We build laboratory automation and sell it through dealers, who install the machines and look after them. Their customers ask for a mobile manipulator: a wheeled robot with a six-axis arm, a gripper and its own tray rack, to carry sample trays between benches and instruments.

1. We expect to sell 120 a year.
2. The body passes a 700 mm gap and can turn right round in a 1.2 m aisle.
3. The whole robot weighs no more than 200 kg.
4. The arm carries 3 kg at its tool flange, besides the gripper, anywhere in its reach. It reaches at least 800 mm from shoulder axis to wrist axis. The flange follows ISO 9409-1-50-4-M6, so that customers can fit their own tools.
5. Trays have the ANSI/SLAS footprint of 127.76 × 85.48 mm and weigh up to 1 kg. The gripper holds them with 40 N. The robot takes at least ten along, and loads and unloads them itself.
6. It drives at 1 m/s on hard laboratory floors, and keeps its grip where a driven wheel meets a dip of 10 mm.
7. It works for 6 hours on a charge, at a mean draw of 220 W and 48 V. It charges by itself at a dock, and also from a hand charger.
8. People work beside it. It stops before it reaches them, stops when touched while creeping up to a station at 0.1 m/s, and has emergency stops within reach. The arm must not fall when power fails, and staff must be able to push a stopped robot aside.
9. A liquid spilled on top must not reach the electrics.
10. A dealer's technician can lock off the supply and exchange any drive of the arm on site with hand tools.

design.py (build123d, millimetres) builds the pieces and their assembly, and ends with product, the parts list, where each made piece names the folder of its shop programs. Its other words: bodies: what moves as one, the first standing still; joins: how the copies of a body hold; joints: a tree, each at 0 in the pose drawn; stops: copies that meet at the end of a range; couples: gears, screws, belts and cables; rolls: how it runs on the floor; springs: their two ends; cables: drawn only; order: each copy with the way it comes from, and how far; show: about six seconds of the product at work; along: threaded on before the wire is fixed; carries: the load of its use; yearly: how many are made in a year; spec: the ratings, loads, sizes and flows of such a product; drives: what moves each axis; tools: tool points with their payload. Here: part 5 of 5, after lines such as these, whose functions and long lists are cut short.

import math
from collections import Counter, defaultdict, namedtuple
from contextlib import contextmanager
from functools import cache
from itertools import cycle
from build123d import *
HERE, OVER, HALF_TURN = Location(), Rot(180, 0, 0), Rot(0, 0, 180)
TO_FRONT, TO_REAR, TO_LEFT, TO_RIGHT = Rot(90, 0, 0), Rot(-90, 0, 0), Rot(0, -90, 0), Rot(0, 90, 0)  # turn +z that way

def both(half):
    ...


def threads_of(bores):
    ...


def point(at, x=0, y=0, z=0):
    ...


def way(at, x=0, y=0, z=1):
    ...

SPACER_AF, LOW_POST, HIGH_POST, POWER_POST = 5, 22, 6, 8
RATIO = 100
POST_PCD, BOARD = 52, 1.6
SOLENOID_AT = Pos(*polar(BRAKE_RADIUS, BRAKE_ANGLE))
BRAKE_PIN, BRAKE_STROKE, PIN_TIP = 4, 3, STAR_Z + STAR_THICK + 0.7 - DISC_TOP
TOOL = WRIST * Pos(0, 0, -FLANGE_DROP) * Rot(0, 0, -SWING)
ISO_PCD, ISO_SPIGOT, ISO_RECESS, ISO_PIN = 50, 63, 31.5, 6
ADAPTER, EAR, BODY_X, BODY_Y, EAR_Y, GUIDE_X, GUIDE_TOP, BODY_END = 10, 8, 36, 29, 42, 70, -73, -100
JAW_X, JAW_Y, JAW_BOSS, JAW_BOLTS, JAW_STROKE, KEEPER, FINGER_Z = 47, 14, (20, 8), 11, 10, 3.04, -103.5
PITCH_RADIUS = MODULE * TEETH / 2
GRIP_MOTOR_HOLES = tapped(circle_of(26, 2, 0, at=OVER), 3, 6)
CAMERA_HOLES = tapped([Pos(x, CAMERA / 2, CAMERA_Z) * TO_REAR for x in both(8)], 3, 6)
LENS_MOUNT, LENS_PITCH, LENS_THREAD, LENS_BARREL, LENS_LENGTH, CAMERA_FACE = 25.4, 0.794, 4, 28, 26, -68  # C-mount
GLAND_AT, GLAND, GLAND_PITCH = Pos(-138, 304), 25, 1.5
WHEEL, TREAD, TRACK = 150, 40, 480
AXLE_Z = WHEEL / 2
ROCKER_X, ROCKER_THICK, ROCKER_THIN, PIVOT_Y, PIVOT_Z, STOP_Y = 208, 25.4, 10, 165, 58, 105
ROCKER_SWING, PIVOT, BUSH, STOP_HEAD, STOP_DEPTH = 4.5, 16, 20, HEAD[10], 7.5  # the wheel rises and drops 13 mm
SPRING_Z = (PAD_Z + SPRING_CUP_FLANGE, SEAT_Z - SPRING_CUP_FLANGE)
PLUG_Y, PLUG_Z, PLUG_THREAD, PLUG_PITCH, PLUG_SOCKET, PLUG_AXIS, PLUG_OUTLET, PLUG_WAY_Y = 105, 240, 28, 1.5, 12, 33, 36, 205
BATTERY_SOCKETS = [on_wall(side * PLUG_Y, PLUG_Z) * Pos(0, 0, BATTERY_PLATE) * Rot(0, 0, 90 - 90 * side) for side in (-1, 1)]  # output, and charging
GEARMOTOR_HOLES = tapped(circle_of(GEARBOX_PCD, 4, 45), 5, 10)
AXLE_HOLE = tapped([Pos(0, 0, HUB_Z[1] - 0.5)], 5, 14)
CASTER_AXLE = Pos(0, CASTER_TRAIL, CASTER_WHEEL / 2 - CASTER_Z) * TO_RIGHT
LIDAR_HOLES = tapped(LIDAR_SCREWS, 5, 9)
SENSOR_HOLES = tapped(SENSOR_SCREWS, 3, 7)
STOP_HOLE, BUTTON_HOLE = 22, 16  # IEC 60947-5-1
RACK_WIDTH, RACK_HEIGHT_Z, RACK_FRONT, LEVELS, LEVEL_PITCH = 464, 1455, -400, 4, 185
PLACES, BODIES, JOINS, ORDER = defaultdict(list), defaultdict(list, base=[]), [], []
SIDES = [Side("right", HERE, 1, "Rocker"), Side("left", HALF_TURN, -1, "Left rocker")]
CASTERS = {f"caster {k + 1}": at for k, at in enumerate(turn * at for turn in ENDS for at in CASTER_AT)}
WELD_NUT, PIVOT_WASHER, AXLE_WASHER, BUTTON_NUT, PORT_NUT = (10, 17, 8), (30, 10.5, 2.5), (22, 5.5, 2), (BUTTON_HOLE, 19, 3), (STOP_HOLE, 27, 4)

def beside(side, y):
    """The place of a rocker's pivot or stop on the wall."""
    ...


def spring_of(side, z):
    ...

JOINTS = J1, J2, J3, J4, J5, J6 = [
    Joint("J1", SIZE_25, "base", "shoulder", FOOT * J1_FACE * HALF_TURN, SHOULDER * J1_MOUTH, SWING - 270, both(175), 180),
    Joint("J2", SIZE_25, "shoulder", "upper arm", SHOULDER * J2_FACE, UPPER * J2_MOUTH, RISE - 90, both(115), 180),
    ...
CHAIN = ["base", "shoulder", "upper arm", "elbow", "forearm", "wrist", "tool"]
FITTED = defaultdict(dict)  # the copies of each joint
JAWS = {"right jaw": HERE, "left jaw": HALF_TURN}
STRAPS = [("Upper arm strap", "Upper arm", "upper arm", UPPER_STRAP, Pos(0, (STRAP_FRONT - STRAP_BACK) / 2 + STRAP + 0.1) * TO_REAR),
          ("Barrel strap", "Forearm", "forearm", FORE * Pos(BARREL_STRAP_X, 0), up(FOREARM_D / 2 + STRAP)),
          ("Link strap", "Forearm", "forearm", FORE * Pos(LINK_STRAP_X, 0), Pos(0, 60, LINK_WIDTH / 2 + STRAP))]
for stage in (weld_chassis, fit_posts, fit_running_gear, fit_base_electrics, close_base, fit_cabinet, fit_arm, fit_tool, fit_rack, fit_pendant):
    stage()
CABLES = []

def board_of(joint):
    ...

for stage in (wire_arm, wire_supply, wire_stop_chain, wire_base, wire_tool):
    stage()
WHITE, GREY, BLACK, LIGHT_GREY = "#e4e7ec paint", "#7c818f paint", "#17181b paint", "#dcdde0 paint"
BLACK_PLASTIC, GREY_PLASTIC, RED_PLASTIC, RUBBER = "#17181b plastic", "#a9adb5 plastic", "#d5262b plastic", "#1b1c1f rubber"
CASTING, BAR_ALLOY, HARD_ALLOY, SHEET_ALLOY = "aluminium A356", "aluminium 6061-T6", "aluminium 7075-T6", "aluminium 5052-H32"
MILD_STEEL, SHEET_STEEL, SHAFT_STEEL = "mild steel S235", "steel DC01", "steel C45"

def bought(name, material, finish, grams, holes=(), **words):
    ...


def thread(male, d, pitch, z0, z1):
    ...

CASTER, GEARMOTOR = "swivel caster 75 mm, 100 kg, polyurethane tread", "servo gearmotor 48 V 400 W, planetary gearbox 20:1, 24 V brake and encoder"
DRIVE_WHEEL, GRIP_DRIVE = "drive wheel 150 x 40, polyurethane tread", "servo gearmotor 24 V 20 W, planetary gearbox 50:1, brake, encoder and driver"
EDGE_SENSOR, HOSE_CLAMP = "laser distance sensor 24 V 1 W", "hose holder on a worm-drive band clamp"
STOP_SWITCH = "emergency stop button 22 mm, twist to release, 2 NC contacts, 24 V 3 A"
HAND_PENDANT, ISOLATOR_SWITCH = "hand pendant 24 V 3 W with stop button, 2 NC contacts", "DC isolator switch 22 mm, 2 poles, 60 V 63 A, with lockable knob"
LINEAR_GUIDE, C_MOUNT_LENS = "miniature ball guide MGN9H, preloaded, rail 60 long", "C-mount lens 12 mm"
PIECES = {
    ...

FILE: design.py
    "Weld nut": bought("weld nut M10, DIN 929", MILD_STEEL, LIGHT_GREY, 10, threads=[thread(False, 10, 1.5, 0, WELD_NUT[2])]),
    "Pivot bush": bought("plain bush 16 x 20 x 25", "sintered bronze", "bronze", 19), "Pivot washer": bought("washer 10.5 x 30, ISO 7093", MILD_STEEL, "zinc steel", 12),
    "Axle washer": bought("end washer 5.5 x 22", MILD_STEEL, "zinc steel", 6),
    "Caster plate": bought(CASTER, MILD_STEEL, "zinc steel", 260), "Caster fork": bought(CASTER, MILD_STEEL, "zinc steel", 240), "Caster wheel": bought(CASTER, "TPU", RUBBER, 150),
    "Gearmotor": bought(GEARMOTOR, "steel", BLACK, 2700, GEARMOTOR_HOLES), "Gearmotor shaft": bought(GEARMOTOR, "alloy steel 42CrMo4", "steel", 100, AXLE_HOLE),
    "Wheel hub": bought(DRIVE_WHEEL, CASTING, "aluminium", 550), "Wheel tyre": bought(DRIVE_WHEEL, "TPU", RUBBER, 240),
    "Battery": bought("lithium iron phosphate battery 48 V 40 Ah, 60 A peak, with protection, fuse, thermistor, CAN, an on/off input, "
                      "and a charging port that CAN or a pilot contact switches on",
                      SHEET_STEEL, "#2a3f63 paint", 21300,
                      threads=[{**thread(True, PLUG_THREAD, PLUG_PITCH, 0, 0), "from": point(at), "to": point(at, z=PLUG_SOCKET)} for at in BATTERY_SOCKETS]),
    "Battery plug": bought("keyed elbow plug M28, 2 poles 60 V 70 A and 4 signal poles", "PA6", BLACK_PLASTIC, 60, threads=[thread(False, PLUG_THREAD, PLUG_PITCH, 2, PLUG_SOCKET)]),
    "Isolator knob": bought(ISOLATOR_SWITCH, "PA6", RED_PLASTIC, 25, threads=[thread(True, STOP_HOLE, 1, 0, -14)]),
    "Isolator": bought(ISOLATOR_SWITCH, "PA6", GREY_PLASTIC, 210, threads=[thread(False, STOP_HOLE, 1, 0, -13)]),
    "Sensor hub": bought("sensor hub with IMU, 24 V 5 W", BAR_ALLOY, BLACK, 250),
    "Wheel controller": bought("two-axis servo controller 48 V, 2 x 25 A peak, with emergency and protective stop inputs, precharge, sensor inputs, "
                               "and a 24 V supply for logic and brakes with a release input", BAR_ALLOY, "aluminium", 650),
    "Edge sensor": bought(EDGE_SENSOR, "ABS", BLACK_PLASTIC, 25, SENSOR_HOLES), "Sensor lens": bought(EDGE_SENSOR, "PC", "#ff3a2a plastic", 0.1),
    "Scanner": bought("safety laser scanner 270 degrees, 24 V 5 W", CASTING, BLACK, 600, LIDAR_HOLES),
    "Stop button": bought(STOP_SWITCH, "PA6", RED_PLASTIC, 30, threads=[thread(True, STOP_HOLE, 1, 0, -14)]),
    "Stop contacts": bought(STOP_SWITCH, "PA6", GREY_PLASTIC, 35, threads=[thread(False, STOP_HOLE, 1, 0, -13)]),
    "Service port": bought("panel socket RJ45 with cap", "PA6", "#2b2d31 plastic", 20, threads=[thread(True, STOP_HOLE, 1, 0, -14)]),
    "Port nut": bought("panel nut M22 x 1", "PA6", BLACK_PLASTIC, 1.2, threads=[thread(False, STOP_HOLE, 1, 0, PORT_NUT[2])]),
    "Push button": bought("lit push button 16 mm, 24 V 2 A", "stainless steel 304", "stainless steel", 14, threads=[thread(True, BUTTON_HOLE, 1, 0, -14)]),
    "Release button": bought("lit latching push button 16 mm, 2 contacts, 24 V 2 A", "stainless steel 304", "stainless steel", 14,
                             threads=[thread(True, BUTTON_HOLE, 1, 0, -14)]),
    "Button nut": bought("panel nut M16 x 1", "brass C360", "nickel", 3, threads=[thread(False, BUTTON_HOLE, 1, 0, BUTTON_NUT[2])]),
    "Display": bought("panel display, USB 5 V 1 W", "ABS", "#2c3138 plastic", 45), "Depth camera": bought("depth camera, USB 5 V 3 W", "ABS", "#0d0e10 plastic", 110),
    "Charging block": bought("charging contact block with blocking diode, 2 poles, 60 V 30 A", "PA6", BLACK_PLASTIC, 230),
    "Charging inlet": bought("touch-proof panel socket with cap, 2 poles 60 V 30 A and 2 pilot poles", "PA6", "#2b2d31 plastic", 25,
                             threads=[thread(True, STOP_HOLE, 1, 0, -14)]),
    "Bumper": bought("safety edge on a curved carrier, 24 V contact", "rubber EPDM", RUBBER, 550),
    "End edge": bought("safety edge 28 x 20 on a carrier bent round both corners, 24 V contact, for a chain", "rubber EPDM", RUBBER, 380),
    "Door edge": bought("safety edge 28 x 20 on a straight carrier, 529 long, 24 V contact, for a chain", "rubber EPDM", RUBBER, 230),
    "Rating plate": bought("self-adhesive rating plate 112 x 70", "aluminium 1050-H14", BLACK, 10), "Deck marker": bought("fiducial plate 45 x 20", "ABS", "#f2f3f5 plastic", 2),
    "Arm controller": bought("arm controller 48 V 30 A peak, with emergency and protective stop inputs, precharge, CAN master and braking resistor", SHEET_STEEL, "#565b66 paint", 6500),
    "Computer": bought("industrial computer 24 V 45 W", BAR_ALLOY, BLACK, 2200), "Router": bought("wireless router 24 V 8 W", SHEET_STEEL, "#2a3f63 paint", 350),
    "Converter": bought("DC converter 48 V to 24 V, 300 W", BAR_ALLOY, "aluminium", 800),
    "Safety relay": bought("programmable safety controller 24 V 4 W, two channels, with instant and delayed outputs of 2 A", "PA6", "#e9c21a plastic", 350),
    "Breaker": bought("DC circuit breaker, 2 poles, 40 A", "PA6", GREY_PLASTIC, 260), "Contactor": bought("DC contactor, 2 poles, 80 A, coil 24 V", "PA6", GREY_PLASTIC, 420),
    "Speaker": bought("active loudspeaker, USB 5 V 3 W", "ABS", BLACK_PLASTIC, 220), "Front camera": bought("camera, USB 5 V 1 W", "ABS", "#0d0e10 plastic", 35),
    "Fan": bought("fan 120 mm, 24 V 3 W, with finger guard", "PBT-GF30", BLACK_PLASTIC, 150),
    "Hose gland": bought("conduit fitting M25 for 21 mm hose", "brass C360", "nickel", 95, threads=[thread(True, GLAND, GLAND_PITCH, 0, -14)]),
    "Grip motor": bought(GRIP_DRIVE, "steel", BLACK, 260, GRIP_MOTOR_HOLES), "Grip shaft": bought(GRIP_DRIVE, "alloy steel 42CrMo4", "steel", 7),
    "Finger pad": bought("rubber pad 70 x 12 x 3, 40 Shore A", "rubber NBR", RUBBER, 3),
    "Camera": bought("machine vision camera 29 mm, C-mount, USB 5 V 3 W", "zinc", BLACK, 75,
                     threads=[*threads_of(CAMERA_HOLES), thread(False, LENS_MOUNT, LENS_PITCH, CAMERA_FACE, CAMERA_FACE + LENS_THREAD + 1)]),
    "Camera lens": bought(C_MOUNT_LENS, BAR_ALLOY, BLACK, 28, threads=[thread(True, LENS_MOUNT, LENS_PITCH, 0, LENS_THREAD)]),
    "Focus ring": bought(C_MOUNT_LENS, BAR_ALLOY, "aluminium", 2),
    "Hose end": bought("hose end box with three lead outlets", "PA6", BLACK_PLASTIC, 30), "Hose holder": bought(HOSE_CLAMP, "PA6", "#3a3f52 plastic", 9),
    **{strap: bought(HOSE_CLAMP, "stainless steel 304", "stainless steel", 34, flexible=True) for strap, *_ in STRAPS},
    "Pendant": bought(HAND_PENDANT, "PC-ABS", "#b4b7be plastic", 420), "Pendant screen": bought(HAND_PENDANT, "glass", "#4c5560 plastic", 7),
    "Pendant stop": bought(HAND_PENDANT, "PA6", RED_PLASTIC, 10), "Pendant key": bought(HAND_PENDANT, "PA6", BLACK_PLASTIC, 4)}

AXES, DRIVES, COUPLES, STOPS, SPRINGS = [], [], [], [], []


def hinge(name, on_body, moves, at, **words):
    AXES.append({"name": name, "type": "hinge", "on": on_body, "moves": moves, "at": point(at), "axis": way(at), **words})


# The ranges are the controller's; each is less than a turn, so the absolute encoders know the pose at every start.
# The hose slides in its holders, and its 440 mm of slack go to the joints that turn: half a turn of one takes 215 mm at most.
# The controller keeps their sum within that, and the arm off deck and rack.
for joint, inner, outer in zip(JOINTS, CHAIN, CHAIN[1:]):
    rotor, size, mine = joint.name + " rotor", joint.size, FITTED[joint.name]
    hinge(joint.name, inner, outer, joint.face * (HERE if joint.housing == inner else OVER), range=[end - joint.pose for end in joint.limits])
    hinge(rotor, joint.housing, rotor, joint.face)
    hinge(joint.name + " star", rotor, joint.name + " star", joint.face, holds_by=mine["clutch"])
    COUPLES.append({"follows": rotor, "drive": joint.name, "ratio": -RATIO, "between": [mine["generator"], mine["flexspline"]], "unit": True})
    DRIVES.append({"joint": joint.name, "by": [mine["stator"], mine["rotor"]], "rated": size.rated, "peak": size.peak, "speed": joint.speed, "brake": True})
    brake, pin = joint.name + " brake", board_of(joint) * SOLENOID_AT * Pos(0, 0, PIN_TIP - HIGH_POST - BOARD) * OVER
    AXES.append({"name": brake, "type": "slide", "on": joint.housing, "moves": brake, "at": point(pin), "axis": way(pin), "range": [0, BRAKE_STROKE]})
    DRIVES.append({"joint": brake, "by": mine["brake"], "rated": 2, "peak": 3, "speed": 1000})

GRIP_TURN = round(math.degrees(JAW_STROKE / PITCH_RADIUS), 1)
hinge("grip", "tool", "pinion", TOOL, range=both(GRIP_TURN))
DRIVES.append({"joint": "grip", "by": ["Grip motor-1", "Grip shaft-1"], "rated": 1.1, "peak": 2, "speed": 320, "brake": True})
for k, (jaw, turn) in enumerate(JAWS.items(), 1):
    AXES.append({"name": jaw, "type": "slide", "on": "tool", "moves": jaw, "at": point(TOOL * turn, JAW_X, JAW_Y, BODY_END), "axis": way(TOOL * turn, -1, 0, 0), "range": both(JAW_STROKE)})
    COUPLES.append({"follows": jaw, "drive": "grip", "ratio": math.radians(PITCH_RADIUS), "between": [f"Jaw-{k}", "Pinion-1"]})
    STOPS += [{"joint": jaw, "at": end, "between": [f"Jaw-{k}", "Jaw keeper-1"]} for end in both(JAW_STROKE)]

for k, side in enumerate(SIDES, 1):
    rocker, wheel = side.name + " rocker", side.name + " wheel"
    hinge(rocker, "base", rocker, Pos(beside(side, PIVOT_Y).position) * TO_RIGHT, range=both(ROCKER_SWING))  # the spring keeps the wheel down in dips of the floor
    hinge(wheel, rocker, wheel, Pos(side.hand * TRACK / 2, 0, AXLE_Z) * TO_RIGHT)
    DRIVES.append({"joint": wheel, "by": [f"Gearmotor-{k}", f"Gearmotor shaft-{k}"], "rated": 20, "peak": 40, "speed": 840, "brake": True})
    STOPS += [{"joint": rocker, "at": end, "between": [f"{side.rocker}-1", f"Cap screw M10x12-{k}"]} for end in both(ROCKER_SWING)]
    SPRINGS.append({"copy": f"Wheel spring-{k}", "from": [rocker, point(spring_of(side, SPRING_Z[0]))], "to": ["base", point(spring_of(side, SPRING_Z[1]))]})
for name, at in CASTERS.items():
    hinge(name, "base", name, at)
    hinge(name + " wheel", name, name + " wheel", at * CASTER_AXLE)

BEFORE_RACK, INTO_RACK, OVER_NEST, IN_NEST = (dict(zip(("J1", "J2", "J3", "J5", "J6"), angles)) for angles in (
    (99.8, 64.3, 36, -28.3, -80.2), (91.4, 50.1, 28.1, -22, -88.6), (86.3, 38, 19, -19, -93.7), (86.3, 37.7, 20, -17.7, -93.7)))

product = {
    "name": "Laboratory mobile manipulator with tray rack",
    "yearly": 120,
    "pieces": PIECES,
    "bodies": dict(BODIES),
    "joins": JOINS,
    "joints": AXES,
    "drives": DRIVES,
    "couples": COUPLES,
    "stops": STOPS,
    "springs": SPRINGS,
    "tools": [{"on": "Tool flange-1", "at": point(TOOL), "payload_kg": 3}],

    "carries": [{"on": [f"Shelf-{k + 1}"], "newtons": 30} for k in range(LEVELS)],  # three full trays each
    "rolls": {"along": [0, -1, 0], "wheels": [[f"{side.name} wheel", f"Wheel tyre-{k}"] for k, side in enumerate(SIDES, 1)]
              + [[f"{name} wheel", f"Caster wheel-{k}"] for k, name in enumerate(CASTERS, 1)]},
    # Charging inlet and charging block feed the battery's charging port. The computer switches that on at the dock, over the CAN lead by which it
    #   reads charge and temperature; the plug of a hand charger does so by its pilot poles, even when the battery is flat. The block's diode
    #   keeps its pads dead. The first panel button switches the battery on and off; the isolator at the far end takes a padlock.
    # 48 V, 40 A and 60 A peak: battery, isolator, breaker, then contactors K1 and K2 in series; two cores of 6 mm2.
    #   Arm controller, 30 A peak: red and black trunk wires from drive board to drive board, with the green CAN pair beside them;
    #     the pair ends in 120 ohms at the controller and on the board of J6.
    #     Each drive board feeds its motor (three phase wires; 12 A, 18 A peak), encoder reader and, behind a 0.5 A fuse, brake solenoid;
    #     that of J6 the LED ring and the tool socket too (1.5 A together, 0.35 mm2), behind a 2 A fuse.
    #   Wheel controller, 2 x 25 A peak: a motor and brake lead and an encoder lead to each gearmotor; the four far edge sensors.
    # 24 V, 12 A: from the breaker through the converter to the power board, which has a fuse for each of
    #   computer (USB 5 V to display, depth camera, front camera, speaker and, through the hose, a lead to each wrist camera; CAN to decks and battery),
    #   router (Ethernet to computer, arm controller, scanners, service port, safety relay), sensor hub (fourth button, near edge sensors),
    #   the two fans, arm controller's logic (foot sockets, pendant, and the gripper's signals through the hose),
    #   wheel controller's logic and the wheel brakes,
    #   safety relay (scanners, contactor coils and, through the hose, the gripper's motor with its driver and brake).
    # Emergency stop, yellow, two channels: panel stop, pendant stop, both bumpers and the chain of safety edges under the deck go to the safety relay. At any of them it opens the
    #   emergency stop inputs of arm controller and wheel controller at once, and the drives brake to rest, in 1.25 s at most.
    #   After 1.5 s it drops K1, K2 and the gripper's supply, and all brakes close. The second panel button resets it, whatever the scanners see.
    # Protective stop: the scanners have inputs of their own on the safety relay, and open only the protective stop inputs of both controllers.
    #   The drives brake to rest and hold there under watch, K1 and K2 stay in, and work goes on by itself 2 s after the fields are clear.
    # Brake release: the third panel button latches. One contact puts 24 V on both wheel brakes, whether the stop chain is open or not, so that
    #   the robot can be pushed; the other has the safety relay keep K1 and K2 out until the button is let out and the chain is reset.
    # Limits in the controllers: the tool moves at 1 m/s, and at full reach J1 and J2 start and stop at 2 rad/s2, which with the arm's weight
    #   makes 160 Nm on the casters; the base starts at 0.5 and brakes at 0.9 m/s2, and creeps at 0.1 m/s where a scanner is muted.
    # Both fans blow in; the air leaves through the top plate's windows and the wheel wells.
    # The hose and the leads end in plugs, and the cabinet's leads are tied in bundles; plugs and ties are left out
    "cables": CABLES,
    "order": ORDER,
    "show": [{"move": {"roll": 300, "J4": 25, "J5": -20, "grip": -GRIP_TURN}, "seconds": 1.3},
             {"move": {"J1": -5, "J2": -7, "J3": 4, "J4": 0, "J5": 11, "J6": -5}, "seconds": 0.8},
             {"move": {"grip": -GRIP_TURN / 2}, "seconds": 0.4},
             {"move": {"J1": 15, "J2": 60, "J3": 32, "J5": -28, "J6": -30}, "seconds": 1.1},
             {"move": BEFORE_RACK, "seconds": 1},
             {"move": INTO_RACK, "seconds": 0.4, "steady": True},
             {"move": OVER_NEST, "seconds": 0.4, "steady": True},
             {"move": IN_NEST, "seconds": 0.3},
             {"move": {"grip": -GRIP_TURN}, "seconds": 0.3},
             {"move": INTO_RACK, "seconds": 0.3, "steady": True},
             {"move": BEFORE_RACK, "seconds": 0.3, "steady": True}],
    "spec": {"grams": 182000,
             "volts": 48, "watts": 220, "run_hours": 6, "mates": [["Tool flange-1", f"PCD {ISO_PCD}"]],
             "work": [{"drive": "grip", "by": "motor", "out": "right jaw", "travel": 2 * JAW_STROKE, "newtons": 40, "rated": 1100}]},
}
